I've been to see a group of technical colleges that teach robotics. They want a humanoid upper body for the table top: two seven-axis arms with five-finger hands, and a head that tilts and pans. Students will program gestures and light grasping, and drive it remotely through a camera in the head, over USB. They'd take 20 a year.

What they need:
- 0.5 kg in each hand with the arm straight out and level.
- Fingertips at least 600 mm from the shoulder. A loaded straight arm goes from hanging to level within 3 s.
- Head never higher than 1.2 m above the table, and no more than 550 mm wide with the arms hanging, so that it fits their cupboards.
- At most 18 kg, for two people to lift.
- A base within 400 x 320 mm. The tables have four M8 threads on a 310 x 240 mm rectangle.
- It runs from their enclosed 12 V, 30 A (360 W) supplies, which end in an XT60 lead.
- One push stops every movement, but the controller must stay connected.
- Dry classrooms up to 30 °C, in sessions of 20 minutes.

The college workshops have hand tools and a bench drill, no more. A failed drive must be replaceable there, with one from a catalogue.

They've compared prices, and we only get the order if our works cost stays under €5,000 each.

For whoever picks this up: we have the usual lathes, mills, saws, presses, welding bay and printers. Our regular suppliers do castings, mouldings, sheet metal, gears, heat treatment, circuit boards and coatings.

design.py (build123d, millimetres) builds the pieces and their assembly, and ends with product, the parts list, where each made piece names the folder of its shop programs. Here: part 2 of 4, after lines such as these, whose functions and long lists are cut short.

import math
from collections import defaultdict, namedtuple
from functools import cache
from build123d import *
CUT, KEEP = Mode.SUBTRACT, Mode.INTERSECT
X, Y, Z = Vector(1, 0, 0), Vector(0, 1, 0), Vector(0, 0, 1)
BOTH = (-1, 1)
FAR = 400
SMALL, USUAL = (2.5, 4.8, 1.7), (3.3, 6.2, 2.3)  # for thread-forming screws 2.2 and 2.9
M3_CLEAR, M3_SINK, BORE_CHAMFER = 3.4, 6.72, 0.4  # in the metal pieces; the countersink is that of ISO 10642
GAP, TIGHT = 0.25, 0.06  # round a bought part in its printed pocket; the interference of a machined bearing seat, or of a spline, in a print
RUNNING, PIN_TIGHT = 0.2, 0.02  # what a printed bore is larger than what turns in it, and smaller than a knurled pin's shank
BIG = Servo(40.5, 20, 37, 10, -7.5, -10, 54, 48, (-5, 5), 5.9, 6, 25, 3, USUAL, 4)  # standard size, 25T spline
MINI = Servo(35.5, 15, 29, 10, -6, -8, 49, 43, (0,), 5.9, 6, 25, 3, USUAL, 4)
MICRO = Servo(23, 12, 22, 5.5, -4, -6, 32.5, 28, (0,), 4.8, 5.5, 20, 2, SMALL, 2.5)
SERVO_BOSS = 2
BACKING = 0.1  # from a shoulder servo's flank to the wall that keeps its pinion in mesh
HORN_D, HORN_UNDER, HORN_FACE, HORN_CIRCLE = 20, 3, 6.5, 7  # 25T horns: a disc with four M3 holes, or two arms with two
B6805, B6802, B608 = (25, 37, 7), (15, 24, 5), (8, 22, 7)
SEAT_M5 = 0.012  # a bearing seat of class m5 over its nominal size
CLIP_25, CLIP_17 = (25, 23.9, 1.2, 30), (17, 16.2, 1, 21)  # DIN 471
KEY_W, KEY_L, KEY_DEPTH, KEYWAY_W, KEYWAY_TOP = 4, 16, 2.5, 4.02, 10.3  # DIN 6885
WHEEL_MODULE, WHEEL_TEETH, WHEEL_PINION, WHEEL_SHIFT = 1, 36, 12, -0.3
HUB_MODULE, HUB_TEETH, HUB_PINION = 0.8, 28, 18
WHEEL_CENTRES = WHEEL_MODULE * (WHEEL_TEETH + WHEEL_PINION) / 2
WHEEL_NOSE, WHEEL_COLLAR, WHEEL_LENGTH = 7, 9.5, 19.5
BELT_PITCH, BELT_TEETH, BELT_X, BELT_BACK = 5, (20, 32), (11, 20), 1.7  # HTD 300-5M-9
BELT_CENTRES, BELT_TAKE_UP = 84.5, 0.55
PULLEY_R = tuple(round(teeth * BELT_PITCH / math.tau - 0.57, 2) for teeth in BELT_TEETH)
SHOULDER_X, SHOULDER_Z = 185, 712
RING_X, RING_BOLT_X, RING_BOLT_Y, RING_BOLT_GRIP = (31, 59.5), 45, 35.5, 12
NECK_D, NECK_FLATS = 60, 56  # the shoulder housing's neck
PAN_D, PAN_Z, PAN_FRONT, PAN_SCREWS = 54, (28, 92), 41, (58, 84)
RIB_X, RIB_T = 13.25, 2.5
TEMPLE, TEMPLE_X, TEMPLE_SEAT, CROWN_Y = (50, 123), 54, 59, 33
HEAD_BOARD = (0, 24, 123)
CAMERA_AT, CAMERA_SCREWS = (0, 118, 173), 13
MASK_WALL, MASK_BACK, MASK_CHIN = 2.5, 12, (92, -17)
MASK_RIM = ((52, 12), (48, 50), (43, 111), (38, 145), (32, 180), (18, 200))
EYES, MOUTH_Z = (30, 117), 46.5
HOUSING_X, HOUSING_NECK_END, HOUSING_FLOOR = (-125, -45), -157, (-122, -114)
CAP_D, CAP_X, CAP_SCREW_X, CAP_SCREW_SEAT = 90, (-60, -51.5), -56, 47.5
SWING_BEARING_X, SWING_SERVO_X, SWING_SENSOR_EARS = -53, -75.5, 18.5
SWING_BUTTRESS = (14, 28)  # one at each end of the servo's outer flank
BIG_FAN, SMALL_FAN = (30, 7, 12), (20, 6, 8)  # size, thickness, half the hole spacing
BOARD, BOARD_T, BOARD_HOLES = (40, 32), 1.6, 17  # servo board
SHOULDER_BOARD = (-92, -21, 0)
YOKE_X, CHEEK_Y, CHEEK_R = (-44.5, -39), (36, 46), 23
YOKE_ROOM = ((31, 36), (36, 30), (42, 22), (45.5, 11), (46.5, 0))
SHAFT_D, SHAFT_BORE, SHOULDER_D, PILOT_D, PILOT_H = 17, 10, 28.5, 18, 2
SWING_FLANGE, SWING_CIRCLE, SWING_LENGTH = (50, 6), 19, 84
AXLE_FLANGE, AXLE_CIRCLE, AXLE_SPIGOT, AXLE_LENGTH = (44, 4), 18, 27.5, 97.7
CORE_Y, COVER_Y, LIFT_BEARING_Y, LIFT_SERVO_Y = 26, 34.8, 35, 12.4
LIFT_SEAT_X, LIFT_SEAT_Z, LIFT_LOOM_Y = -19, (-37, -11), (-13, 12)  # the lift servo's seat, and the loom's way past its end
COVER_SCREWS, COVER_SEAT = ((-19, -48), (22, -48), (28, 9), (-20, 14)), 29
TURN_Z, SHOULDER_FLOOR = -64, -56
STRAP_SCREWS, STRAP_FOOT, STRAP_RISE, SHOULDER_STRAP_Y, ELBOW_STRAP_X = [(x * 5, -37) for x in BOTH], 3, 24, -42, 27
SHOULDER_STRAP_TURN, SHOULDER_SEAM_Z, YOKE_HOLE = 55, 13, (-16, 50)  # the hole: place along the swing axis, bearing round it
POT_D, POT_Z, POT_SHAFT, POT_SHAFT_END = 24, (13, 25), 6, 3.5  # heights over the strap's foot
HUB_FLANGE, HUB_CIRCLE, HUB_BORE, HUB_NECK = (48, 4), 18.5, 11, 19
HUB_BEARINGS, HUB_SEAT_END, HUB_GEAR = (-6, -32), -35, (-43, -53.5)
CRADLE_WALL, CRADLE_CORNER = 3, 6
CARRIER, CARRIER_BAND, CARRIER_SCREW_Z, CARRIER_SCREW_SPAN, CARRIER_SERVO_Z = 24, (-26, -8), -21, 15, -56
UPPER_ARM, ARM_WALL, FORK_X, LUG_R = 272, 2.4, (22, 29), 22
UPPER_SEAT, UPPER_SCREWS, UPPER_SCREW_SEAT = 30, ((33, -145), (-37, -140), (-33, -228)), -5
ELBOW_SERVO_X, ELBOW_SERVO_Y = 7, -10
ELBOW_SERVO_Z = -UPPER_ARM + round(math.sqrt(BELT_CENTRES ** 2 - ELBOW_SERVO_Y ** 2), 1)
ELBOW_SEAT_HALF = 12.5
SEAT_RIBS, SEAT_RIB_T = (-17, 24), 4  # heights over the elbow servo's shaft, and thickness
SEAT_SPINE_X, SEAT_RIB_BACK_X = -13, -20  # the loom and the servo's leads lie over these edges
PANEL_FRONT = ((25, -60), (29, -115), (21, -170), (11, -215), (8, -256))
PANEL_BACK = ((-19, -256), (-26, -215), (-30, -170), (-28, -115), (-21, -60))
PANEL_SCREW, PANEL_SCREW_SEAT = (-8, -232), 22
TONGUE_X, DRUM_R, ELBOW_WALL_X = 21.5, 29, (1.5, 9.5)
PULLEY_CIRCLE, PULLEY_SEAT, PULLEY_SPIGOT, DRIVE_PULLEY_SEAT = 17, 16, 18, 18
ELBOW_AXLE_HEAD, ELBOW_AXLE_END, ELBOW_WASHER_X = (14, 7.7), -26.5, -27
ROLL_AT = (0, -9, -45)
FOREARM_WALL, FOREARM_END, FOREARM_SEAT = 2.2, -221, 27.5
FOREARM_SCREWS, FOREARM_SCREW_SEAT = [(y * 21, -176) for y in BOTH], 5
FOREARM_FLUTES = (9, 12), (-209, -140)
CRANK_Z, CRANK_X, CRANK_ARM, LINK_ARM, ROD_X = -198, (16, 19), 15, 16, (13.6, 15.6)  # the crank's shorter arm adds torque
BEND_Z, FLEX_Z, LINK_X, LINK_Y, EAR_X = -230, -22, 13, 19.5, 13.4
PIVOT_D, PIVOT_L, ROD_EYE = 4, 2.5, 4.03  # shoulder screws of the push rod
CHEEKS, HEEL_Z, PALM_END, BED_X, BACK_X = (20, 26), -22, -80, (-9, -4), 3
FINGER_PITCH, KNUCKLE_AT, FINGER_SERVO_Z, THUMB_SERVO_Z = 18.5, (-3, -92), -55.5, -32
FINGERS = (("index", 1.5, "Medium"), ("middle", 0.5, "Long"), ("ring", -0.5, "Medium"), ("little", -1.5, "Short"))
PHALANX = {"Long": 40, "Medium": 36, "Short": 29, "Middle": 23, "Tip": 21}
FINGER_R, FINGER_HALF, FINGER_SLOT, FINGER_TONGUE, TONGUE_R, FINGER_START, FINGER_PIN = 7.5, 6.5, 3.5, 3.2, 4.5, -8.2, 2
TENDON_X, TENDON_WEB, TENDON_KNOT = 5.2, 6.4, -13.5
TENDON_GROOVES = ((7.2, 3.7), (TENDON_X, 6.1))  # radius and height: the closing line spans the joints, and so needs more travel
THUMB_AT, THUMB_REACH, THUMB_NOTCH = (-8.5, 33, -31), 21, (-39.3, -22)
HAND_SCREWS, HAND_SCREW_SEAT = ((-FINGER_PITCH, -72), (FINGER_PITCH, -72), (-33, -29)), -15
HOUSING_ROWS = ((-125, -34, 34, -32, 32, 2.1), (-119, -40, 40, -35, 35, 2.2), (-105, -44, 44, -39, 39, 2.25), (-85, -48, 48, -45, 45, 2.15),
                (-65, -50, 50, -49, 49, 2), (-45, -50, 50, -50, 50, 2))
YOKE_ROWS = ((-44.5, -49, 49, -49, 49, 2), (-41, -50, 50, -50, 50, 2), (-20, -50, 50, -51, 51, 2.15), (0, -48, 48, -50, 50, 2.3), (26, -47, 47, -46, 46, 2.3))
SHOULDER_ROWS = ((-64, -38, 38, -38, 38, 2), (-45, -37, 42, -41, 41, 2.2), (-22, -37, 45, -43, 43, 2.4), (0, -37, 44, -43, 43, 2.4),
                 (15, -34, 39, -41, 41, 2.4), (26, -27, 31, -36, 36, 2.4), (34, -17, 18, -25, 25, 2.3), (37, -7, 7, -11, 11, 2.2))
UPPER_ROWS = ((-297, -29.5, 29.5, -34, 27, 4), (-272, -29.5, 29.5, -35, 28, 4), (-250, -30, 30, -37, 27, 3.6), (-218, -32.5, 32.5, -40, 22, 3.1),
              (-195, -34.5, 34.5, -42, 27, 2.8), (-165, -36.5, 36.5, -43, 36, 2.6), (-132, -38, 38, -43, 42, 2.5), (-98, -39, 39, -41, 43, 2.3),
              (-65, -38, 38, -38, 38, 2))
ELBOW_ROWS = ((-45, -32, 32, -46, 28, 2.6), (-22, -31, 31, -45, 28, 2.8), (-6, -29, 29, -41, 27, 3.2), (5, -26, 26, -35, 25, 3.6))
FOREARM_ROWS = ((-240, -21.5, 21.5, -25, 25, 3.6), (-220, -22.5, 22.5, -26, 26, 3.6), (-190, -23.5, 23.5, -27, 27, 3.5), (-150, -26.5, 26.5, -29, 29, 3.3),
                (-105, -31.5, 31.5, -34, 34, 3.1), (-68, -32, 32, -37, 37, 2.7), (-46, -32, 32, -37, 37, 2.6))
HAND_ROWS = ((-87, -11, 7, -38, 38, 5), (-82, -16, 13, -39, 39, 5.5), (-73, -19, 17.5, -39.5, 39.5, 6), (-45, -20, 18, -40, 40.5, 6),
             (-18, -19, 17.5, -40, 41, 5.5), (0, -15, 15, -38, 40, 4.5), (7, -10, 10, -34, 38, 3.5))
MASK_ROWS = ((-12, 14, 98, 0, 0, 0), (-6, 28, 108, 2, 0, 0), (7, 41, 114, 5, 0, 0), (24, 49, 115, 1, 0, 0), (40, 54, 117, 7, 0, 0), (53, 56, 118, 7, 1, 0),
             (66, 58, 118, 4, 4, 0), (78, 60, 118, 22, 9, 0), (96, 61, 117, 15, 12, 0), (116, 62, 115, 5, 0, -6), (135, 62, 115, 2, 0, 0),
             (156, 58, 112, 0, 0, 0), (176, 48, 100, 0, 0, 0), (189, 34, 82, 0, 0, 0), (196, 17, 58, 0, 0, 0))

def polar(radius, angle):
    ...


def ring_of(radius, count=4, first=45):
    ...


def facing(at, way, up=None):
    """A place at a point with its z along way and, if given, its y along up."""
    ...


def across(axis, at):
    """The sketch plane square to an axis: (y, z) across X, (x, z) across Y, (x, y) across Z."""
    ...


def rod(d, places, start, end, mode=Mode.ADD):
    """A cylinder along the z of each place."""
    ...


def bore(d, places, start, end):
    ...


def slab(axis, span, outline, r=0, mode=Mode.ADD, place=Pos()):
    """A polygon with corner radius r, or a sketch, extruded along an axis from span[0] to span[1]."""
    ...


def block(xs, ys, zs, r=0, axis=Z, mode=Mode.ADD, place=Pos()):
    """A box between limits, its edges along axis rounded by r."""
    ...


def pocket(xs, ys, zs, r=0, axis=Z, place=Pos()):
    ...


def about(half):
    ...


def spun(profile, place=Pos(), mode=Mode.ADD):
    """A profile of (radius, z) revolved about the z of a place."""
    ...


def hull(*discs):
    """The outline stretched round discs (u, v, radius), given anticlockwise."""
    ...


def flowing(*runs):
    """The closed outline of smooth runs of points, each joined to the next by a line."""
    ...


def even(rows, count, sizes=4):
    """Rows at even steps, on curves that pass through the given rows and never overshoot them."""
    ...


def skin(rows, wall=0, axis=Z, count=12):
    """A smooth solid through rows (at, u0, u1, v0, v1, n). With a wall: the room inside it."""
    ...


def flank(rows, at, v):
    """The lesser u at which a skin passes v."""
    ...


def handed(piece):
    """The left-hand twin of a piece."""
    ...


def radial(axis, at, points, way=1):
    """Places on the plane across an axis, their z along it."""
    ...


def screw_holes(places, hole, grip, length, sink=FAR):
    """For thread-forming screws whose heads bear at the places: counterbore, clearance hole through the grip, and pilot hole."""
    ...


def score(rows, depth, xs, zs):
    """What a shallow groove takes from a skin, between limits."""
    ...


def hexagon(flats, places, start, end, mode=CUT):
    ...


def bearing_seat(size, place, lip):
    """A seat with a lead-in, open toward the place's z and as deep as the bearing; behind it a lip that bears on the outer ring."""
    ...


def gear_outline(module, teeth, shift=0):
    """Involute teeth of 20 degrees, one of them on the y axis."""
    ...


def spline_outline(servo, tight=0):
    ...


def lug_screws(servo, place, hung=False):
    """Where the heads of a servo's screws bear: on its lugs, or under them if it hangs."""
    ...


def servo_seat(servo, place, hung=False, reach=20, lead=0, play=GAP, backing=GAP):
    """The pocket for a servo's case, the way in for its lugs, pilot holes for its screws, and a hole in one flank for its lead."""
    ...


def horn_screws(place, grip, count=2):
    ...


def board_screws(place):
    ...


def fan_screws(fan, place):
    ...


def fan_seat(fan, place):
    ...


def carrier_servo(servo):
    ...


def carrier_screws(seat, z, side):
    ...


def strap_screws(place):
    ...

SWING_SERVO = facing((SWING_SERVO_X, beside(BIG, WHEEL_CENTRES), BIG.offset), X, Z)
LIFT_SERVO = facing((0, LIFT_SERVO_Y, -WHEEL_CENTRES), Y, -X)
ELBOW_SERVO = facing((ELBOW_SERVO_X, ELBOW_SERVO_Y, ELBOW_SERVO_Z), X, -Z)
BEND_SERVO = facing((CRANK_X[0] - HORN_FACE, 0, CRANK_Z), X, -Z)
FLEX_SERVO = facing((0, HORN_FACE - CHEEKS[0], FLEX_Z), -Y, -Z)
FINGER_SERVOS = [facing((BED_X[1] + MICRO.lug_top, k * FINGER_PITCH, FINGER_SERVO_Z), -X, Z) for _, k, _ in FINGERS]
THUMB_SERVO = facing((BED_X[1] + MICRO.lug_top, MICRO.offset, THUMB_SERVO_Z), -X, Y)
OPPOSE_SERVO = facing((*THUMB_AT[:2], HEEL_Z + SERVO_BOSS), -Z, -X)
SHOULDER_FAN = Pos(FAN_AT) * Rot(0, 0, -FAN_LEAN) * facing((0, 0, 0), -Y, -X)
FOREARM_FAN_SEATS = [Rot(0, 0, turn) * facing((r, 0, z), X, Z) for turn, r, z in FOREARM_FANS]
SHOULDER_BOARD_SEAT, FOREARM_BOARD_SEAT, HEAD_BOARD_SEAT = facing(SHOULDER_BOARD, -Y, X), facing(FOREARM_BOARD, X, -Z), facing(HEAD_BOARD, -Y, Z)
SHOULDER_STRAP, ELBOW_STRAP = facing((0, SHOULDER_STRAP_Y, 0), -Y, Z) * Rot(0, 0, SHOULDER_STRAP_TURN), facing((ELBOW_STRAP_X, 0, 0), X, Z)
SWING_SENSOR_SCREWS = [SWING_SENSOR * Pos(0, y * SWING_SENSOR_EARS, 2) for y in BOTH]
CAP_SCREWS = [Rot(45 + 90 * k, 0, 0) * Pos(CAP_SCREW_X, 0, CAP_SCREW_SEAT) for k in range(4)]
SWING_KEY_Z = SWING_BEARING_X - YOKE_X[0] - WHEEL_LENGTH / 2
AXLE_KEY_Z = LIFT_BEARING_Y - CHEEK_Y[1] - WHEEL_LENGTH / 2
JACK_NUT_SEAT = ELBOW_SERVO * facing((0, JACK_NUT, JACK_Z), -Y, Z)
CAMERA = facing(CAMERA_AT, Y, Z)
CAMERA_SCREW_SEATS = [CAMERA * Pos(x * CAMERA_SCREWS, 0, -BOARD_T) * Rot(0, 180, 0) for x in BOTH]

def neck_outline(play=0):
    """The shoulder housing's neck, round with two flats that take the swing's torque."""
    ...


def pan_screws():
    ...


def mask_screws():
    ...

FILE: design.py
def make_head_frame():
    y, z = TEMPLE
    with BuildPart() as part:
        slab(X, about(RIB_X), [(PAN_FRONT, 50), (56, 50), (62, 130), (44, 187), (15, 187), (28, 145), (28, PAN_Z[1] + 2.5), (PAN_FRONT, PAN_Z[1] + 2.5)], 2)
        slab(X, about(RIB_X - RIB_T), [(PAN_FRONT + 4, 40), (70, 40), (70, 178), (0, 178), (0, PAN_Z[1] - 2), (PAN_FRONT + 4, PAN_Z[1] - 2)], mode=CUT)
        block(about(TEMPLE_X), (y - 5, y + 5), (z - 7, z + 7), 2, X)
        rod(6, board_screws(HEAD_BOARD_SEAT), HEAD_BOARD[1] - y, -BOARD_T)
        rod(9, Pos(0, CROWN_Y), 186, MASK_ROWS[-1][0] - MASK_WALL)
        screw_holes(board_screws(HEAD_BOARD_SEAT), SMALL, 0, 7, 0)
        screw_holes(mask_screws(), USUAL, 0, 13, 0)
        screw_holes(pan_screws(), USUAL, 4, 0, 1)
    return part.part


def mask_skin(wall=0):
    """The face as a solid, lofted through level sections. With a wall: the room behind it."""
    wires, low, high = [], MASK_ROWS[0][0], MASK_ROWS[-1][0]
    for z, half, depth, nose, cheek, eye in even(MASK_ROWS, 30, 3):
        points, back = [], MASK_BACK - wall
        for k in range(-10, 11):
            u, v = polar(1, 90 + 4 * k + 0.5 * k * abs(k))
            size = (abs(u) ** 2.5 + abs(v) ** 2.5) ** -0.4
            x = (half - wall) * u * size
            relief = sum(out * math.exp(-((abs(x) - at) / spread) ** 2) for out, at, spread in ((0 if wall else nose, 0, 13), (cheek, 38, 16), (eye, 30, 15)))
            points.append(Vector(x, back + (depth - 1.4 * wall - back + relief) * v * size, z + wall * (low + high - 2 * z) / (high - low)))
        wires.append(Wire([Edge.make_spline(points, parameters=list(range(21))), Edge.make_line(points[-1], points[0])]))
    return Solid.make_loft(wires)


def make_mask():
    _, camera_y, camera_z = CAMERA_AT
    with BuildPart() as room:
        add(mask_skin(MASK_WALL))
        for x in BOTH:
            pocket((x * TEMPLE_X, x * 70), (0, TEMPLE[0] + 7), (TEMPLE[1] - 7, TEMPLE[1] + 7))
        block(about(18), (50, camera_y + 6), (camera_z - 14, camera_z + 14), 2, Y)
        bore(6, CAMERA_SCREW_SEATS, -10, -BOARD_T)
    with BuildPart() as part:
        add(mask_skin())
        block(about(20.5), (60, camera_y + 9), (camera_z - 16.5, camera_z + 16.5), 4, Y)
        add(room, mode=CUT)
        slab(X, about(80), flowing([(-20, -30)], [MASK_CHIN], MASK_RIM, [(-20, 200)]), mode=CUT)
        for x in BOTH:
            slab(Y, (80, 140), Pos(x * EYES[0], EYES[1]) * Face(Wire([Edge.make_ellipse(14, 6)])), mode=CUT)
        slab(Y, (95, 140), hull((-19, MOUTH_Z, 1), (19, MOUTH_Z, 1)), mode=CUT)
        bore(14.5, CAMERA, 0, 12)
        screw_holes(CAMERA_SCREW_SEATS, SMALL, 0, 7, 0)
        screw_holes(mask_screws(), USUAL, 6, 0)
    return part.part


# ---------------------------------------------------------------- shoulder

def make_shoulder_housing():
    back, mouth = HOUSING_X
    axis, servo_y = facing((0, 0, 0), X), SWING_SERVO.position.Y
    with BuildPart() as room:
        add(skin(HOUSING_ROWS, 3, X))
        block((HOUSING_FLOOR[1], CAP_X[0] - 4), about(60), about(60), mode=KEEP)
        for z in BOTH:
            pocket((back, SWING_SERVO_X + BIG.lug_under), (servo_y - 9, 60), (z * 20, z * 60))
            pocket((back, SWING_SERVO_X), (servo_y + BIG.width / 2 + BACKING, 60), [z * edge for edge in SWING_BUTTRESS])
        pocket(about(18), (-24, 18), (-4, 20), place=SHOULDER_FAN)
        bore(5.5, fan_screws(BIG_FAN, SHOULDER_FAN), -13.5, 0)
    with BuildPart() as part:
        add(skin(HOUSING_ROWS, 0, X))
        block(about(18), about(18), (-2, 8), 3, place=SHOULDER_FAN)
        slab(X, (HOUSING_NECK_END, back), neck_outline())
        rod(NECK_D + 6, axis, HOUSING_NECK_END, RING_X[0] - SHOULDER_X - GAP)
        add(room, mode=CUT)
        spun([(0, CAP_X[0] - 5), (CAP_D / 2 - 2, CAP_X[0] - 5), (CAP_D / 2 - 2, CAP_X[0]), (CAP_D / 2 + 0.1, CAP_X[0]), (CAP_D / 2 + 0.1, mouth - 1),
              (CAP_D / 2 + 1, mouth), (0, mouth)], axis, CUT)
        bore(50, axis, HOUSING_NECK_END, HOUSING_FLOOR[0])
        bearing_seat(B6802, facing((HOUSING_FLOOR[1], 0, 0), X), 4)
        slab(Z, about(11), [(back - 4, -15.5), (back - 4, -22), (HOUSING_FLOOR[1] + 4, -31), (HOUSING_FLOOR[1] + 4, -15.5)], mode=CUT)  # the leads' way
        pocket((-149, -133), about(13), about(40), 4)
        servo_seat(BIG, SWING_SERVO, backing=BACKING)
        fan_seat(BIG_FAN, SHOULDER_FAN)
        screw_holes(SWING_SENSOR_SCREWS, SMALL, 0, 7, 0)
        screw_holes(CAP_SCREWS, USUAL, 4, 0)
    return part.part


def make_bearing_cap():
    inner, outer = CAP_X
    x, y, _ = SHOULDER_BOARD
    with BuildPart() as part:
        rod(CAP_D, facing((0, 0, 0), X), inner, outer)
        chamfer(part.edges().filter_by(GeomType.CIRCLE), 0.5)
        bore(13, radial(X, inner, ring_of(31, 4, 0)), 0, outer - inner)
        for z in BOTH:
            block((x - 4, inner), (y + 2.5, y + 8), (z * (BOARD_HOLES - 2.5), z * (BOARD_HOLES + 5)))
        rod(5.5, board_screws(SHOULDER_BOARD_SEAT), -BOARD_T - 3, -BOARD_T)
        bearing_seat(B6805, facing((inner, 0, 0), -X), 2)
        screw_holes(board_screws(SHOULDER_BOARD_SEAT), SMALL, 0, 7, 0)
        screw_holes(CAP_SCREWS, USUAL, 0, 10, 0)
    return part.part


def stepped(*steps):
    """A turned outline from (diameter, from, to, chamfer at from, chamfer at to), running down z."""
    points = []
    for d, start, end, first, last in steps:
        points += [(d / 2 - first, start), (d / 2, start - first)] if first else [(d / 2, start)]
        points += [(d / 2, end + last), (d / 2 - last, end)] if last else [(d / 2, end)]
    return points


def turned(outline, inside=0):
    """Revolves an outline round a through bore of that diameter, chamfered at both mouths."""
    top, end, edge = outline[0][1], outline[-1][1], BORE_CHAMFER
    spun([*outline, *([(inside / 2 + edge, end), (inside / 2, end + edge), (inside / 2, top - edge), (inside / 2 + edge, top)] if inside else [(0, end), (0, top)])])


def drilled(place, d, depth):
    """A blind hole against the place's z, with a chamfered mouth and the drill's point."""
    spun([(0, 0), (d / 2 + BORE_CHAMFER, 0), (d / 2, -BORE_CHAMFER), (d / 2, -depth), (0, -depth - 0.3 * d)], place, CUT)


def pot_seat(place):
    """The reamed hole, 0.03 tight, into which a potentiometer's shaft is pressed."""
    d, depth = POT_BORE
    drilled(place, *POT_CORE)
    spun([(0, 0), (d / 2 + BORE_CHAMFER, 0), (d / 2, -BORE_CHAMFER), (d / 2, -depth), (0, -depth)], place, CUT)


def clip_groove(size, z):
    """The groove for a circlip whose upper face lies at z: (diameter, from, to)."""
    return size[1], z, z - size[2] - 0.1


def groove(d, start, end):
    spun([(d / 2, start), (d, start), (d, end), (d / 2, end)], mode=CUT)


def key_place(z):
    return facing((0, SHAFT_D / 2 - KEY_DEPTH, z), Y, Z)


def keyway(z):
    slab(Z, (0, KEY_W), hull((0, -(KEY_L - KEY_W) / 2, KEY_W / 2), (0, (KEY_L - KEY_W) / 2, KEY_W / 2)), mode=CUT, place=key_place(z))


SWING_OUTLINE = stepped((PILOT_D, PILOT_H, 0, 0.5, 0), (SWING_FLANGE[0], 0, -SWING_FLANGE[1], 0.5, 0.5), (SHOULDER_D, -SWING_FLANGE[1], SWING_BEARING_X - YOKE_X[0], 0, 0),
                        (SHAFT_D, SWING_BEARING_X - YOKE_X[0], HOUSING_FLOOR[1] - YOKE_X[0], 0, 0.3), (B6802[0] + SEAT_M5, HOUSING_FLOOR[1] - YOKE_X[0], -SWING_LENGTH, 0, 0.5))
SWING_GROOVE = clip_groove(CLIP_17, SWING_KEY_Z - WHEEL_LENGTH / 2)
AXLE_STEP = B6802[2] - LIFT_BEARING_Y - CHEEK_Y[1]
AXLE_OUTLINE = stepped((AXLE_FLANGE[0], AXLE_FLANGE[1], 0, 1, 0.3), (AXLE_SPIGOT, 0, LIFT_BEARING_Y - CHEEK_Y[1], 0, 0.5),
                       (SHAFT_D, LIFT_BEARING_Y - CHEEK_Y[1], AXLE_STEP, 0, 0.3), (B6802[0] + SEAT_M5, AXLE_STEP, -AXLE_LENGTH, 0, 0.5))
WHEEL_TIP = WHEEL_MODULE * (WHEEL_TEETH + 2 + 2 * WHEEL_SHIFT)
WHEEL_OUTLINE = stepped((B6805[0] + SEAT_M5, 0, -WHEEL_NOSE, 0.5, 0), (SHOULDER_D, -WHEEL_NOSE, -WHEEL_COLLAR, 0, 0), (WHEEL_TIP, -WHEEL_COLLAR, -WHEEL_LENGTH, 0, 0))
WHEEL_BORE, POT_BORE, POT_CORE = SHAFT_D + 0.03, (POT_SHAFT - 0.03, 7), (5.8, 8)
HUB_TIP = HUB_MODULE * (HUB_TEETH + 2)
HUB_OUTLINE = stepped((PILOT_D, PILOT_H, 0, 0.5, 0), (HUB_FLANGE[0], 0, -HUB_FLANGE[1], 0.3, 0.3), (SHOULDER_D, -HUB_FLANGE[1], HUB_BEARINGS[0], 0, 0),
                      (B6805[0] + SEAT_M5, HUB_BEARINGS[0], HUB_SEAT_END, 0, 0.5 + SEAT_M5 / 2), (HUB_TIP, HUB_SEAT_END, HUB_GEAR[1], 0, 0))
HUB_GROOVES = (clip_groove(CLIP_25, HUB_BEARINGS[1]), (HUB_NECK, HUB_SEAT_END, HUB_GEAR[0]))


def make_swing_shaft():
    with BuildPart() as part:
        turned(SWING_OUTLINE, SHAFT_BORE)
        groove(*SWING_GROOVE)
        keyway(SWING_KEY_Z)
        bore(4, radial(Z, 0, ring_of(SWING_CIRCLE)), -SWING_FLANGE[1], 0)
    return part.part


def make_lift_axle():
    with BuildPart() as part:
        turned(AXLE_OUTLINE)
        keyway(AXLE_KEY_Z)
        pot_seat(facing((0, 0, -AXLE_LENGTH), -Z))
        bore(M3_CLEAR, radial(Z, 0, ring_of(AXLE_CIRCLE)), 0, AXLE_FLANGE[1])
    return part.part


def make_shoulder_wheel():
    with BuildPart() as part:
        turned(WHEEL_OUTLINE[:-2] + [(SHOULDER_D / 2, -WHEEL_LENGTH)], WHEEL_BORE)
        slab(Z, (-WHEEL_LENGTH, -WHEEL_COLLAR), gear_outline(WHEEL_MODULE, WHEEL_TEETH, WHEEL_SHIFT) - Face(Wire.make_circle(SHOULDER_D / 2)))
        pocket(about(KEYWAY_W / 2), (0, KEYWAY_TOP), (-WHEEL_LENGTH, 0))
    return part.part


def countersinks(d, places, depth):
    for place in places:
        spun([(0, 3), (1.12 * d, 3), (1.12 * d, 0), (d / 2 + 0.2, 0.2 - 0.62 * d), (d / 2 + 0.2, -depth), (0, -depth)], place, CUT)


def hub_screws():
    return radial(Z, -HUB_FLANGE[1], ring_of(HUB_CIRCLE), -1)


def make_gear_hub():
    with BuildPart() as part:
        turned(HUB_OUTLINE, HUB_BORE)
        for cut in HUB_GROOVES:
            groove(*cut)
        groove(HUB_NECK, *HUB_GEAR)
        slab(Z, HUB_GEAR[::-1], gear_outline(HUB_MODULE, HUB_TEETH) - Face(Wire.make_circle(HUB_NECK / 2)))
        countersinks(3, hub_screws(), HUB_FLANGE[1])
    return part.part


def hub_seat(place):
    """The pilot's recess, the inserts' holes and the loom's way over a gear hub."""
    bore(PILOT_D + 0.2, place, 0, 12)
    bore(4, [place * Pos(x, y) for x, y in ring_of(HUB_CIRCLE)], 0, 7)


def yoke_screws():
    return radial(X, YOKE_X[1], ring_of(SWING_CIRCLE))


@cache
def make_right_yoke():
    inner, outer = CHEEK_Y
    lift = facing((0, 0, 0), Y)
    with BuildPart() as room:
        with BuildSketch(Plane.XY):
            add(flowing([(0, -inner)], [(r, -y) for r, y in YOKE_ROOM] + list(YOKE_ROOM[-2::-1]), [(0, inner)]))
        revolve(axis=Axis.Y)
        block((-60, 60), about(inner), (-60, -12))
        pocket((-FAR, YOKE_X[1]), about(FAR), about(FAR))
    with BuildPart() as keep:
        slab(Y, about(60), hull((-60, -40, 0), (0, 0, CHEEK_R)))
        block((-60, -3), about(60), (-15, 60))
        block((-60, YOKE_X[1]), about(60), about(60))
    with BuildPart() as part:
        add(skin(YOKE_ROWS, 0, X))
        add(keep, mode=KEEP)
        add(room, mode=CUT)
        bore(2 * CHEEK_R + 1, lift, outer, 60)
        rod(2 * CHEEK_R - 1, lift, inner, outer)
        spun([(0, -LIFT_BEARING_Y - 0.05), (8.8, -LIFT_BEARING_Y - 0.05), (9.6, -inner), (9.6, -42), (20, -42), (20, -49), (19, -50), (16, -50), (16, -53), (15, -54), (0, -54)], lift)
        bore(B6802[0] + RUNNING, lift, -60, 0)
        bore(AXLE_SPIGOT + RUNNING, lift, 0, 60)
        bore(4, radial(Y, outer, ring_of(AXLE_CIRCLE)), -7, 0)
        bore(PILOT_D + 0.2, facing((0, 0, 0), X), -50, -30)
        countersinks(4, yoke_screws(), 7)
        bore(6, Rot(YOKE_HOLE[1], 0, 0) * Pos(YOKE_HOLE[0], 0), 30, 60)
    return part.part


def make_left_yoke():
    return handed(make_right_yoke())


def cover_screws(side):
    return radial(Y, side * COVER_SEAT, COVER_SCREWS, side)


@cache
def shoulder_whole():
    """The head of the arm, before it is cut into its core and two covers."""
    with BuildPart() as room:
        add(skin(SHOULDER_ROWS, 3))
        slab(X, about(60), [(-CORE_Y, 31), (-CORE_Y, -26), (-35, -35), (-35, SHOULDER_FLOOR), (35, SHOULDER_FLOOR), (35, -35), (CORE_Y, -26), (CORE_Y, 31)], mode=KEEP)
        pocket((LIFT_SEAT_X, 60), (-CORE_Y, LIFT_SERVO_Y + BIG.lug_under), LIFT_SEAT_Z)
        pocket((-60, LIFT_SEAT_X), (-CORE_Y, LIFT_LOOM_Y[0]), LIFT_SEAT_Z)  # a web and a deck tie the seat to both walls
        slab(Z, (LIFT_SEAT_Z[0], -WHEEL_CENTRES - BIG.width / 2 - BACKING),
             [(LIFT_SEAT_X, 0), (60, 0), (60, CORE_Y), (-60, CORE_Y), (-60, LIFT_LOOM_Y[1]), (LIFT_SEAT_X, LIFT_LOOM_Y[1])], mode=CUT)
        pocket((10, 60), (-CORE_Y, -12), (-60, -30))
        for x, z in COVER_SCREWS:
            slab(Y, about(50), hull((x, z, 4.2), (x * 1.6, z * (1.1 if z < 0 else 1.6), 5)), mode=CUT)
        for side in BOTH:  # the core's rims stand square to its covers
            extrude((room.part & Face.make_rect(FAR, FAR, across(Y, side * (CORE_Y - 1)))).faces(), amount=1, dir=Y * side)
    with BuildPart() as part:
        add(skin(SHOULDER_ROWS))
        for side in BOTH:
            slab(Y, sorted((side * COVER_Y, side * 60)), hull((0, 0, CHEEK_R + 1.5), (60, -5, 0), (60, 60, 0), (-60, 60, 0), (-60, -42, 0)), mode=CUT)
        block(about(9), (-42, -27), (SHOULDER_STRAP_Y + CORE_Y + 1, 0), 3, place=SHOULDER_STRAP)
        add(room, mode=CUT)
        screw_holes(cover_screws(1) + cover_screws(-1), USUAL, COVER_SEAT - CORE_Y, 13, 0)
        for side, (x, z) in ((side, screw) for side in BOTH for screw in COVER_SCREWS):  # open counterbores
            slab(Y, sorted((side * COVER_SEAT, side * 60)), hull((x, z, USUAL[1] / 2), (2 * x, z * (1.17 if z < 0 else 2), USUAL[1] / 2)), mode=CUT)
        pocket(about(10), (-46, -20), (0, 5), place=SHOULDER_STRAP)
        screw_holes(strap_screws(SHOULDER_STRAP), USUAL, 0, 10, 0)
        hub_seat(Pos(0, 0, TURN_Z))
    return part.part


@cache
def make_right_shoulder_core():
    seam = score(SHOULDER_ROWS, 0.8, (0, 60), (SHOULDER_SEAM_Z - 0.5, SHOULDER_SEAM_Z + 0.5))
    with BuildPart() as part:
        add(shoulder_whole())
        add(seam, mode=CUT)
        block(about(60), about(CORE_Y), about(80), mode=KEEP)
        servo_seat(BIG, LIFT_SERVO, reach=30, lead=14, backing=BACKING)
        slab(Y, about(6), [(-12, 12), (-60, -22), (-60, 60), (6, 60), (6, 20)], mode=CUT)  # the loom's way, over the whole lift
    return part.part


def make_left_shoulder_core():
    return handed(make_right_shoulder_core())


def shoulder_cover(side, bearing):
    with BuildPart() as part:
        add(shoulder_whole())
        block(about(60), (side * CORE_Y, side * 60), about(80), mode=KEEP)
        bearing_seat(bearing, facing((0, side * LIFT_BEARING_Y, 0), Y * side), 5)
    return part.part


@cache
def make_right_front_cover():
    return shoulder_cover(1, B6805)


def make_left_front_cover():
    return handed(make_right_front_cover())


@cache
def make_right_back_cover():
    return shoulder_cover(-1, B6802)


def make_left_back_cover():
    return handed(make_right_back_cover())


def make_sensor_strap():
    with BuildPart() as part:
        slab(X, about(9), [(-42, 0), (-28, 0), (-28, STRAP_FOOT), (-14, STRAP_RISE - 1), (0, STRAP_RISE - 1), (0, STRAP_RISE + 3), (-15, STRAP_RISE + 3), (-32, STRAP_FOOT + 1.5), (-33, STRAP_FOOT), (-42, STRAP_FOOT)])
        rod(POT_D + 5, Pos(), STRAP_RISE - 2, STRAP_RISE + 3)
        bore(POT_D + 0.1, Pos(), 0, POT_Z[1])
        screw_holes(strap_screws(Pos()), USUAL, STRAP_FOOT, 0)
        bore(3, Pos(0, STRAP_SCREWS[0][1]), 0, STRAP_FOOT)
    return part.part


def carrier(servo, turn, gusset):
    """Two bearings that run on a gear hub, and a channel in which the servo hangs; turn sets its screw holes round it."""
    (top, bottom), place = HUB_BEARINGS, carrier_servo(servo)
    y, half, lugs = place.position.Y, servo.span / 2 + 0.5, CARRIER_SERVO_Z + servo.lug_top
    near, web = y - servo.width / 2 + 1, y + max(servo.width / 2, HUB_MODULE * (HUB_PINION + 2) / 2) + 0.6
    far = web + CRADLE_WALL
    with BuildPart() as part:
        slab(X, about(half), [(near - gusset, bottom + 5), (near - gusset, bottom), (near, lugs), (far, lugs), (far, bottom + 5)])
        chamfer(part.edges().filter_by(Axis.Z).group_by(Axis.Y)[-1], CRADLE_CORNER)
        pocket(about(servo.length / 2 + GAP), (-FAR, web), (lugs, bottom))
        block(about(CARRIER), about(CARRIER), (bottom, top), 6)
        bearing_seat(B6805, Pos(0, 0, top), 7)
        bearing_seat(B6805, facing((0, 0, bottom), -Z), 7)
        screw_holes(lug_screws(servo, place, True), USUAL, 0, 9.5, 0)
        for side in BOTH:
            screw_holes([Rot(0, 0, turn) * p for p in carrier_screws(CARRIER, 0, side)], USUAL, 0, 10, 0)
    return part.part


def make_turn_carrier():
    return carrier(BIG, 0, 22)


def make_roll_carrier():
    return carrier(MINI, 90, 0)


# ---------------------------------------------------------------- upper arm and elbow

ELBOW_AXIS = facing((0, 0, -UPPER_ARM), X)


def upper_screws():
    return radial(X, UPPER_SCREW_SEAT, UPPER_SCREWS, -1)


def panel_screw():
    return radial(X, PANEL_SCREW_SEAT, [PANEL_SCREW], -1)


def carrier_band(z):
    return z + CARRIER_BAND[0], z + CARRIER_BAND[1]


@cache
def upper_arm_whole():
    """The upper arm, before it is cut into two halves and the panel."""
    (gap, face), spine = FORK_X, ELBOW_SERVO_Y - ELBOW_SEAT_HALF
    with BuildPart() as room:
        add(skin(UPPER_ROWS, ARM_WALL))
        pocket(about(60), about(60), carrier_band(TURN_Z))
        for x in BOTH:
            pocket((x * gap, x * 60), about(60), (-FAR, -243))
        pocket((PANEL_SCREW_SEAT, 60), about(60), (PANEL_SCREW[1] - 4, PANEL_SCREW[1] + 4))
        for y, z in UPPER_SCREWS:
            slab(X, (-60, 9.5), hull((y, z, 4.5), (y * 1.4, z, 4.5)), mode=CUT)
        pocket(about(ELBOW_SEAT_HALF), (-38.5, 18.5), (-60, BIG.lug_under), place=ELBOW_SERVO, r=2)
        pocket((-60, SEAT_SPINE_X), (spine, spine + SEAT_RIB_T), (ELBOW_SERVO_Z, carrier_band(TURN_Z)[0]))
        for z in SEAT_RIBS:  # a spine up to the carrier and two ribs from wall to wall brace the servo's seat against the belt
            rib = (ELBOW_SERVO_Z + z, ELBOW_SERVO_Z + z + SEAT_RIB_T)
            pocket((-60, ELBOW_SERVO_X + BIG.lug_under), (ELBOW_SERVO_Y, 60), rib)
            pocket((-60, SEAT_RIB_BACK_X), (-60, ELBOW_SERVO_Y), rib)
    with BuildPart() as part:
        add(skin(UPPER_ROWS))
        slab(X, about(60), hull((0, -UPPER_ARM, LUG_R), (LUG_R, -225, 0), (60, -200, 0), (60, 0, 0), (-60, 0, 0), (-60, -228, 0)), mode=KEEP)
        add(room, mode=CUT)
        block(about(60), about(60), (-66, -64.5), mode=CUT)
        pocket(about(CARRIER + 0.1), about(CARRIER + 0.1), (TURN_Z + HUB_BEARINGS[1], TURN_Z), 6)
        slab(X, about(gap), hull((0, -UPPER_ARM, DRUM_R + 3), (45, -UPPER_ARM, 0), (45, -230, 0), (0, -230, 0)), mode=CUT)
        pocket((ELBOW_WALL_X[1], gap), (0, 45), (-240, -210))
        pocket(about(gap), (-45, 0), (-FAR, -261))
        rod(12, ELBOW_AXIS, TONGUE_X, gap)
        rod(12, ELBOW_AXIS, -gap, -TONGUE_X)
        rod(40, ELBOW_AXIS, gap + 1, face + 4)
        bore(ELBOW_AXLE_HEAD[0] + 0.5, ELBOW_AXIS, face, 40)
        bore(12, ELBOW_AXIS, -40, ELBOW_WASHER_X)
        bore(B608[0] + 0.1, ELBOW_AXIS, -40, 40)
        for side in BOTH:
            screw_holes(carrier_screws(UPPER_SEAT, TURN_Z, side), USUAL, UPPER_SEAT - CARRIER, 0)
        screw_holes(upper_screws(), USUAL, -UPPER_SCREW_SEAT, 13)
        for y, z in UPPER_SCREWS:  # each counterbore opens outward where its wall would run thin
            slab(X, (-60, flank(UPPER_ROWS, z, y + math.copysign(4, y))), hull((y, z, USUAL[1] / 2), (2 * y, z, USUAL[1] / 2)), mode=CUT)
        screw_holes(panel_screw(), (M3_CLEAR, 0, 4), 2.5, 6, 0)
        servo_seat(BIG, ELBOW_SERVO, lead=14, play=BELT_TAKE_UP)
        hexagon(7.3, [JACK_NUT_SEAT], 0, 5)
        bore(4.5, JACK_NUT_SEAT, -5, 0)
    return part.part


def panel_room(play):
    """What the red panel takes from the outer half."""
    with BuildPart() as part:
        slab(X, (22.5, 60), flowing([(y + play, z) for y, z in PANEL_FRONT], [(y - play, z) for y, z in PANEL_BACK]))
        bore(2 * (LUG_R + 1 - play), ELBOW_AXIS, 0, 60)
        pocket((0, CARRIER + 3), about(60), (carrier_band(TURN_Z)[0] - 1, carrier_band(TURN_Z)[1] + 1))
        pocket((0, PANEL_SCREW_SEAT + 2.5), about(60), (-FAR, PANEL_SCREW[1] + 5))
    return part.part


@cache
def make_right_inner_half():
    with BuildPart() as part:
        add(upper_arm_whole())
        pocket((0, 60), about(60), about(FAR))
    return part.part


def make_left_inner_half():
    return handed(make_right_inner_half())


@cache
def make_right_outer_half():
    recess = panel_room(GAP)
    with BuildPart() as part:
        add(upper_arm_whole())
        pocket((-60, 0), about(60), about(FAR))
        add(recess, mode=CUT)
    return part.part


def make_left_outer_half():
    return handed(make_right_outer_half())


@cache
def make_right_arm_panel():
    recess = panel_room(0)
    with BuildPart() as part:
        add(upper_arm_whole())
        add(recess, mode=KEEP)
    return part.part


def make_left_arm_panel():
    return handed(make_right_arm_panel())


def pulley_teeth(teeth, radius, start, end):
    """HTD 5M grooves."""
    rod(2 * radius, Pos(), start, end)
    bore(3.2, radial(Z, 0, ring_of(radius - 0.6, teeth, 90)), start, end)


DRIVE_GRIP = DRIVE_PULLEY_SEAT - ELBOW_SERVO_X - HORN_FACE


def make_drive_pulley():
    start, end = BELT_X[0] - 1 - ELBOW_SERVO_X, BELT_X[1] + 0.3 - ELBOW_SERVO_X
    with BuildPart() as part:
        pulley_teeth(BELT_TEETH[0], PULLEY_R[0], start, end)
        rod(2 * PULLEY_R[0] + 4, Pos(), end, end + 1.2)
        bore(HORN_D + 0.2, Pos(), start, HORN_FACE)
        screw_holes(horn_screws(Pos(), DRIVE_GRIP, 4), USUAL, DRIVE_GRIP, 0)
    return part.part


def pulley_screws():
    return radial(Z, PULLEY_SEAT, ring_of(PULLEY_CIRCLE))


def make_elbow_pulley():
    start = ELBOW_WALL_X[1]
    with BuildPart() as part:
        pulley_teeth(BELT_TEETH[1], PULLEY_R[1], start, BELT_X[1] + 0.3)
        rod(2 * PULLEY_R[1] + 5, Pos(), BELT_X[1] + 0.3, TONGUE_X)
        rod(PULLEY_SPIGOT, Pos(), start - 2, start)
        bearing_seat(B608, Pos(0, 0, TONGUE_X), 1.5)
        bore(12.4, Pos(), 0, TONGUE_X)
        screw_holes(pulley_screws(), USUAL, PULLEY_SEAT - start, 0)
    return part.part


@cache
def make_right_elbow():
    axis, (wall, face) = facing((0, 0, 0), X, Z), ELBOW_WALL_X
    with BuildPart() as part:
        add(skin(ELBOW_ROWS, count=6))
        rod(2 * DRUM_R, axis, -TONGUE_X, face)
        for x in BOTH:
            slab(X, sorted((x * TONGUE_X, x * 60)), hull((0, 0, LUG_R + 1), (45, -41, 0), (45, 60, 0), (-60, 42, 0)), mode=CUT)
        slab(X, (face, TONGUE_X + 0.5), hull((0, 0, DRUM_R), (45, -36, 0), (45, 40, 0), (-DRUM_R, 40, 0)), mode=CUT)
        slab(X, (-12, wall), [(40, -8), (40, 40), (-28, 40), (-24, 0), (-24, -30), (-17, -40), (-2, -40), (14, -16)], mode=CUT)  # the loom's way
        bearing_seat(B608, facing((-TONGUE_X, 0, 0), -X), 4)
        slab(X, (face - 2.2, face), hull((0, 0, PULLEY_SPIGOT / 2 + 0.05), (40, 0, PULLEY_SPIGOT / 2 + 0.5)), mode=CUT)
        bore(12.4, axis, 0, face)
        screw_holes([axis * p for p in pulley_screws()], USUAL, 0, 14, 0)
        pocket(about(9 + GAP), (-42 - GAP, -20), (0, 10), place=ELBOW_STRAP)
        screw_holes(strap_screws(ELBOW_STRAP), USUAL, 0, 10, 0)
        pocket((-6, ELBOW_STRAP_X), (-50, -35), (-1.5, 6))
        pocket((-6, wall), (-50, -20), about(1.5))
        hub_seat(Pos(ROLL_AT))
    return part.part


def make_left_elbow():
    return handed(make_right_elbow())


ELBOW_AXLE_OUTLINE = stepped((ELBOW_AXLE_HEAD[0], FORK_X[1] + ELBOW_AXLE_HEAD[1], FORK_X[1], 0.5, 0), (B608[0] - 0.01, FORK_X[1], ELBOW_AXLE_END, 0, 0.5))
ELBOW_THREAD_DEPTH, ELBOW_CORE, SPACER_D, SPACER_BORE = 12, (4.2, 15), 12, 8.2
SPACER_OUTLINE = stepped((SPACER_D, TONGUE_X - B608[2], B608[2] - TONGUE_X, 0.3, 0.3))


def make_elbow_axle():
    with BuildPart() as part:
        turned(ELBOW_AXLE_OUTLINE)
        pot_seat(Pos(0, 0, ELBOW_AXLE_OUTLINE[0][1]))
        drilled(facing((0, 0, ELBOW_AXLE_END), -Z), *ELBOW_CORE)
        bore(5, Pos(0, 0, ELBOW_AXLE_END), 0, ELBOW_THREAD_DEPTH)
    return part.part


def make_elbow_spacer():
    with BuildPart() as part:
        turned(SPACER_OUTLINE, SPACER_BORE)
    return part.part


# ---------------------------------------------------------------- forearm and wrist

def forearm_screws():
    return radial(X, FOREARM_SCREW_SEAT, FOREARM_SCREWS)

@cache
def forearm_whole():
    """The forearm, before it is cut into body and cover."""
    roll_z, tongue = ROLL_AT[2], LINK_X + 0.5
    with BuildPart() as room:
        add(skin(FOREARM_ROWS, FOREARM_WALL))
        pocket(about(60), about(60), carrier_band(roll_z))
        for x in BOTH:
            pocket((x * tongue, x * 60), about(9), (-FAR, -211))
        for y, z in FOREARM_SCREWS:
            slab(X, (-10, 60), hull((y, z, 4.2), (y * 1.6, z, 4.2)), mode=CUT)
        for seat in FOREARM_FAN_SEATS:
            pocket(about(12), about(12), (-7.5, 20), place=seat)
        bore(6, board_screws(FOREARM_BOARD_SEAT), -30, -BOARD_T)
        pocket(about(10), (-35, 15.5), (-60, MINI.lug_under - 1.5), place=BEND_SERVO)
    with BuildPart() as ends:
        block(about(60), about(60), (FOREARM_END, roll_z - 1.5))
        for x in BOTH:
            slab(X, sorted((x * tongue, x * 60)), hull((0, BEND_Z, 9), (0, FOREARM_END + 5, 9)))
    with BuildPart() as part:
        add(skin(FOREARM_ROWS))
        add(ends, mode=KEEP)
        add(room, mode=CUT)
        pocket(about(CARRIER + 0.1), about(CARRIER + 0.1), (roll_z + HUB_BEARINGS[1], roll_z), 6)
        bore(4 + RUNNING, facing((0, 0, BEND_Z), X), -19.5, 19.5)  # body and cover shut the wrist's pins in
        bore(2.5, facing((0, 0, BEND_Z), X), -30, 30)
        for side in BOTH:
            screw_holes(carrier_screws(FOREARM_SEAT, roll_z, side), USUAL, FOREARM_SEAT - CARRIER, 0)
        screw_holes(forearm_screws(), USUAL, FOREARM_SCREW_SEAT, 13)
    return part.part


@cache
def make_right_forearm_body():
    with BuildPart() as part:
        add(forearm_whole())
        pocket((0, 60), about(60), about(FAR))
        block(about(7), (-35, 15.5), (MINI.lug_under - 2, MINI.lug_under), place=BEND_SERVO)
        servo_seat(MINI, BEND_SERVO, lead=-11)
        screw_holes(board_screws(FOREARM_BOARD_SEAT), SMALL, 0, 7, 0)
    return part.part


def make_left_forearm_body():
    return handed(make_right_forearm_body())


@cache
def make_right_forearm_cover():
    flutes = score(FOREARM_ROWS, 0.9, *FOREARM_FLUTES)
    with BuildPart() as part:
        add(forearm_whole())
        add(flutes, mode=CUT)
        pocket((-60, 0), about(60), about(FAR))
        bore(2 * CRANK_ARM + 9.2, facing((0, 0, CRANK_Z), X), 11, CRANK_X[1] + 0.7)
        for y in BOTH:
            pocket((11, 60), (y * 9, y * 21.5), (-FAR, -211))
            pocket((11, 60), (y * 9, y * 21.5), (-206, -185), 2, X)
        pocket((5, 60), (19, 28), (-110, -90), 2, X)
        for seat in FOREARM_FAN_SEATS:
            fan_seat(SMALL_FAN, seat)
    return part.part


def make_left_forearm_cover():
    return handed(make_right_forearm_cover())


CRANK_T, ROD_T, ROD_END, CRANK_HUB = CRANK_X[1] - CRANK_X[0], ROD_X[1] - ROD_X[0], 4, 11
ROD_LENGTH = round(math.hypot(CRANK_Z - BEND_Z, LINK_ARM - CRANK_ARM), 2)


def make_wrist_crank():
    with BuildPart() as part:
        slab(Z, (0, CRANK_T), hull((0, 0, CRANK_HUB), (CRANK_ARM, 0, ROD_END)))
        bore(M3_CLEAR, radial(Z, 0, ring_of(HORN_CIRCLE, 2, 0)), 0, CRANK_T)
        bore(3, Pos(CRANK_ARM, 0), 0, CRANK_T)
    return part.part


def make_push_rod():
    with BuildPart() as part:
        slab(Z, (0, ROD_T), hull((0, 0, ROD_END - 0.6), (0, ROD_LENGTH, ROD_END - 0.6)))  # slim enough to pass the horn and the forearm's tongue
        bore(ROD_EYE, [Pos(0, y) for y in (0, ROD_LENGTH)], 0, ROD_T)
    return part.part


def link_ears():
    return radial(X, EAR_X, [(LINK_ARM, 0)])


def link_pins():
    return [facing((x * (LINK_X - 4), 0, 0), X * x) for x in BOTH]


@cache
def make_right_wrist_link():
    with BuildPart() as part:
        slab(Y, about(LINK_Y), [(LINK_X, 7), (9, 13.5), (-9, 13.5), (-LINK_X, 7), (-LINK_X, -25), (-9, -37.5), (9, -37.5), (LINK_X, -25)], 2)
        slab(X, about(20), [(-LINK_Y, 5), (-8, 13.5), (6, 13.5), (LINK_Y, 6), (LINK_Y, -40), (-LINK_Y, -40)], mode=KEEP)
        rod(6.5, link_ears(), -1, 0)
        servo_seat(MINI, FLEX_SERVO, lead=14)
        bore(HORN_D + 1, FLEX_SERVO, SERVO_BOSS, 10)
        bore(4, link_ears(), -4.5, 0)
        bore(4 - PIN_TIGHT, link_pins(), 0, 5)
        bore(4 + RUNNING, facing((0, 0, FLEX_Z), Y), 10, 30)
        pocket((-20, -8.5), (-14, -5.5), about(50))
        pocket((-20, -9), (8, 14), (FLEX_Z, 20))
    return part.part


def make_left_wrist_link():
    return handed(make_right_wrist_link())


# ---------------------------------------------------------------- hand

FLEX_HORN = Pos(0, 0, -FLEX_Z) * FLEX_SERVO
THUMB_PIN = Pos(*THUMB_AT[:2], THUMB_NOTCH[0] - 4)


def hand_screws():
    return radial(X, HAND_SCREW_SEAT, HAND_SCREWS, -1)


@cache
def hand_whole():
    """The hand without its fingers, before it is cut into palm, back and palm plate."""
    with BuildPart() as room:
        add(skin(HAND_ROWS, 2))
        block((-30, 14.5), about(50), (PALM_END + 1.5, HEEL_Z - 1), mode=KEEP)
        rod(2 * TENDON_X + 2.6, FINGER_SERVOS, 0, 8.3)
        pocket(BED_X, about(50), about(FAR))
        pocket((-30, BACK_X), (23, 50), (THUMB_NOTCH[0] - 4, 0))
        bore(8, hand_screws()[2], -40, 10)
        bore(6, hand_screws()[:2], -40, -6)
        bore(8, hand_screws()[:2], -6, 10)
    with BuildPart() as part:
        add(skin(HAND_ROWS))
        add(room, mode=CUT)
        for k in (-1, 0, 1):
            bore(16, facing((23.9, k * FINGER_PITCH, -72), (0.008, -0.04 * k, 1)), -20, 56)
        pocket((-30, 0.5), (24.5, 50), THUMB_NOTCH)
        pocket((-16, -9.5), (20, 26), (THUMB_SERVO_Z - 5, THUMB_SERVO_Z + 5))
        for place in (*FINGER_SERVOS, THUMB_SERVO):
            servo_seat(MICRO, place, True, 15)
        screw_holes(hand_screws(), USUAL, BACK_X - HAND_SCREW_SEAT, 25)
        bore(3 - PIN_TIGHT, THUMB_PIN, 0, 5)
    return part.part


def hand_cover(xs, mode):
    block(xs, about(60), (PALM_END, HEEL_Z), mode=mode)


@cache
def make_right_palm():
    x, z = KNUCKLE_AT
    with BuildPart() as part:
        add(hand_whole())
        hand_cover((BACK_X, 60), CUT)
        hand_cover((-60, BED_X[0]), CUT)
        block((-21.5, 16.5), (24, 42), (HEEL_Z, HEEL_Z + 6), 4)
        block((-10, 16.5), (24, 42), (HEEL_Z, 5), 4)
        block((THUMB_AT[0] - 4, 0), (28, 38), (THUMB_NOTCH[0] - 4, THUMB_NOTCH[0]), 2)
        pocket(about(40), about(CHEEKS[0]), (-19.5, 20))
        for y in BOTH:
            rod(22, facing((0, 0, 0), Y * y), *CHEEKS)
        servo_seat(MICRO, OPPOSE_SERVO, True, 30)
        screw_holes(horn_screws(FLEX_HORN, 5), USUAL, 5, 0)
        bore(4 - PIN_TIGHT, facing((0, 0, 0), Y), 0, CHEEKS[1])
        bore(4.4, facing((0, 0, 0), Y), CHEEKS[1], 50)
        bore(3 - PIN_TIGHT, THUMB_PIN, 0, 5)
        pocket((-12, THUMB_AT[0] + 2), (31, 35), (THUMB_NOTCH[0] - 13, THUMB_NOTCH[0] - 4))
        for _, k, _ in FINGERS:
            y = k * FINGER_PITCH
            slab(Y, (y - FINGER_HALF, y + FINGER_HALF), hull((x, z, FINGER_R), (x, z + 7, FINGER_R)))
            pocket(about(30), (y - FINGER_SLOT, y + FINGER_SLOT), (-FAR, z + 6.5))
            slab(Y, (y - 1.2, y + 1.2), [(-20, -90), (4, -90), (4, -83), (-10, -76.5), (-20, -76.5)], mode=CUT)  # the tendons' way
        pocket((-30, x - FINGER_R), about(50), (-FAR, z + 8.5))
        bore(FINGER_PIN - PIN_TIGHT, facing((x, 0, z), Y), -50, 50)
        pocket((-15, -7), (-19, -7), (HEEL_Z - 2, -15), 2)
        pocket(about(10), (-28, -17.5), (-42, -24), 3, X)
        pocket((1, 13), (22.5, 28), (HEEL_Z - 4, 2))
    return part.part


def make_left_palm():
    return handed(make_right_palm())


@cache
def make_right_hand_back():
    with BuildPart() as part:
        add(hand_whole())
        hand_cover((BACK_X, 60), KEEP)
        pocket((0, 13), (22.5, 28), (HEEL_Z - 2, 0))
    return part.part


def make_left_hand_back():
    return handed(make_right_hand_back())


@cache
def make_right_palm_plate():
    with BuildPart() as part:
        add(hand_whole())
        hand_cover((-60, BED_X[0]), KEEP)
        pocket((THUMB_AT[0] - 4 - GAP, 0), (28 - GAP, 50), (THUMB_NOTCH[0] - 4 - GAP, 0))
        pocket((-15, -7), (-19, -7), (HEEL_Z - 2, 0), 2)
        pocket((-15, 0), about(32), (PALM_END, PALM_END + 2))
    return part.part


def make_left_palm_plate():
    return handed(make_right_palm_plate())


def finger_root():
    """The tongue of a finger segment, over which its tendons run."""
    slab(Y, about(FINGER_TONGUE), hull((0, 0, TONGUE_R), (0, FINGER_START - 1, TONGUE_R)))
    bore(FINGER_PIN + RUNNING, facing((0, 0, 0), Y), -FINGER_R, FINGER_R)


def finger_fork(place):
    pocket(about(20), about(FINGER_SLOT), (-20, 6.5), place=place)
    bore(FINGER_PIN - PIN_TIGHT, place * facing((0, 0, 0), Y), -FINGER_R, FINGER_R)


def make_phalanx(kind):
    length = PHALANX[kind]
    with BuildPart() as part:
        slab(Y, about(FINGER_HALF), hull((0, -length, FINGER_R), (FINGER_R, FINGER_START, 0), (-FINGER_R, FINGER_START, 0)))
        chamfer(part.edges().filter_by(lambda e: abs(e.center().Y) > FINGER_HALF - 0.1 and e.center().Z < FINGER_START - 0.1), 1.8)
        finger_root()
        finger_fork(Pos(0, 0, -length))
        bore(2, [Pos(x * TENDON_X, 0) for x in BOTH], -length, FINGER_START + 0.01)
        if length > PHALANX["Middle"]:
            pocket((TENDON_X - 1, 20), about(2), (10 - length, FINGER_START - 4), 1.9, X)
    return part.part


def make_long_phalanx():
    return make_phalanx("Long")


def make_medium_phalanx():
    return make_phalanx("Medium")


def make_short_phalanx():
    return make_phalanx("Short")


def make_middle_phalanx():
    return make_phalanx("Middle")


def make_fingertip():
    length, r = PHALANX["Tip"], FINGER_R
    with BuildPart() as part:
        slab(Y, about(FINGER_HALF), hull((0.5, 5.5 - length, 5.5), (r, FINGER_START, 0), (-r, FINGER_START, 0)))
        chamfer(part.edges().filter_by(lambda e: abs(e.center().Y) > FINGER_HALF - 0.1 and e.center().Z < FINGER_START - 0.1), 2.5)
        finger_root()
        for x in BOTH:
            pocket((x * (TENDON_X - 1), x * 20), about(1), (-14, FINGER_START))
        bore(2.4, facing((0, 0, TENDON_KNOT), X), -10, 10)  # the tendons are knotted through it
    return part.part


THUMB_HINGE = Location(Plane((0, THUMB_REACH, 0), x_dir=Z, z_dir=-Y))


def make_thumb_base():
    low, high = (z - THUMB_AT[2] for z in THUMB_NOTCH)
    with BuildPart() as part:
        slab(X, about(FINGER_HALF), hull((0, -FINGER_R, 0), (THUMB_REACH, 0, FINGER_R), (0, FINGER_R, 0)))
        rod(2 * FINGER_R + 0.6, Pos(), low + 0.3, high - 0.2)
        finger_fork(THUMB_HINGE)
        slab(Z, (high - MICRO.spline_top + SERVO_BOSS - 0.1, high), spline_outline(MICRO, TIGHT), mode=CUT)
        bore(3 + RUNNING, Pos(), low, -4)
        slab(Z, about(3), [(0, 3), (-5, -9), (9, -9), (9, 1.5)], mode=CUT)
        slab(Z, about(3), [(0, 3), (-9, 1.5), (-9, -9), (5, -9)], mode=CUT)
        bore(6, Pos(), -3, 3)
        slab(X, about(1), [(0, -3), (THUMB_REACH - 6, -6.2), (THUMB_REACH - 6, 6.2), (0, 3)], mode=CUT)  # the tendons' way
    return part.part


def make_tendon_pulley():
    low, high = SERVO_BOSS + 0.3, 7.3
    with BuildPart() as part:
        grooves = [point for r, z in TENDON_GROOVES for point in ((r + 0.5, z - 0.8), (r - 0.3, z), (r + 0.5, z + 0.8))]
        spun([(0, low), (grooves[0][0], low), *grooves, (grooves[-1][0], high), (0, high)])
        slab(Z, (0, MICRO.spline_top), spline_outline(MICRO, TIGHT), mode=CUT)
        screw_holes(Pos(0, 0, TENDON_WEB), (2.2, 4.4, 0), 1, 0)
        for side, (r, z) in zip(BOTH, TENDON_GROOVES):  # each line leaves its groove by a notch and is knotted behind it
            pocket(about(0.4), (side * (r - 1.2), side * (r + 1)), (z, high))
    return part.part


# ---------------------------------------------------------------- where everything goes

places, bodies = defaultdict(list), defaultdict(list)
joins, joints, couples, loops, drives, tools, cables = [], [], [], [], [], [], []
HANDED = ("strut", "yoke", "shoulder core", "front cover", "back cover", "inner half", "outer half", "arm panel", "elbow",
          "forearm body", "forearm cover", "wrist link", "palm", "hand back", "palm plate")
TURNED_OVER = {"Shoulder housing": Rot(0, 180, 0), "Bearing cap": Rot(0, 180, 0), "Column clamp": Rot(0, 0, 180), "Shoulder clamp": Rot(0, 0, 180), "Wrist crank": Rot(0, 0, 180),
               **{name: Rot(0, 0, 180) for name in ("Long phalanx", "Medium phalanx", "Short phalanx", "Middle phalanx", "Fingertip")}}


class Link:
    """A body of the robot and its frame. The left side is laid out as a right one and mirrored."""

    def __init__(self, body, frame=Pos(), side=""):
        self.body, self.frame, self.side = body, frame, side
        self.flip = -1 if side == "Left" else 1

    def moved(self, place):
        return Link(self.body, self.frame * place, self.side)

    def at(self, point):
        x, y, z = (self.frame * Pos(point)).position
        return [self.flip * x, y, z]

    def way(self, direction):
        x, y, z = (self.frame * Pos(direction)).position - self.frame.position
        return [self.flip * x, y, z]

    def axis(self, direction):
        return [self.flip * v for v in self.way(direction)]

    def put(self, piece, place=Pos()):
        place = self.frame * place
        if self.flip < 0:
            (x, y, z), (a, b, c) = place.position, place.orientation
            place = Location((-x, y, z), (a, -b, -c)) * TURNED_OVER.get(piece, Pos())
        piece = f"{self.side} {piece}" if piece in HANDED else piece
        places[piece].append(place)
        bodies[self.body].append(f"{piece}-{len(places[piece])}")
        return bodies[self.body][-1]

    def step(self, copies, way, travel):
        return {"put": copies if isinstance(copies, list) else [copies], "from": self.way(way), "travel": travel}

    def fit(self, piece, seats, travel=30, into=None):
        """Copies that each go in against the z of their place, and are pressed into a piece if one is named: the steps."""
        ways = defaultdict(list)
        for seat in seats:
            copy = self.put(piece, seat)
            ways[tuple(round(v, 4) for v in Plane(seat).z_dir)].append(copy)
            if into:
                press(copy, into)
        return [self.step(copies, way, travel) for way, copies in ways.items()]

    def hinge(self, name, place, axis, angle=0, limits=None):
        """The next body, turned by angle about an axis of the place."""
        name, joint = f"{self.side} {name}".strip().lower(), self.moved(place)
        joints.append({"name": name, "type": "hinge", "on": self.body, "moves": name, "at": joint.at((0, 0, 0)), "axis": joint.axis(axis)})
        if limits:
            joints[-1]["range"] = [limit - angle for limit in limits]
        return Link(name, joint.frame * Location((0, 0, 0), axis, angle), self.side)


def press(a, b):
    joins.append([a, b, "press"])


def group(link, name, steps, way, travel):
    name = f"{link.side} {name}".strip().lower()
    return [{"group": name, "steps": steps}, link.step("@" + name, way, travel)]


def first(*copies):
    return {"put": list(copies)}
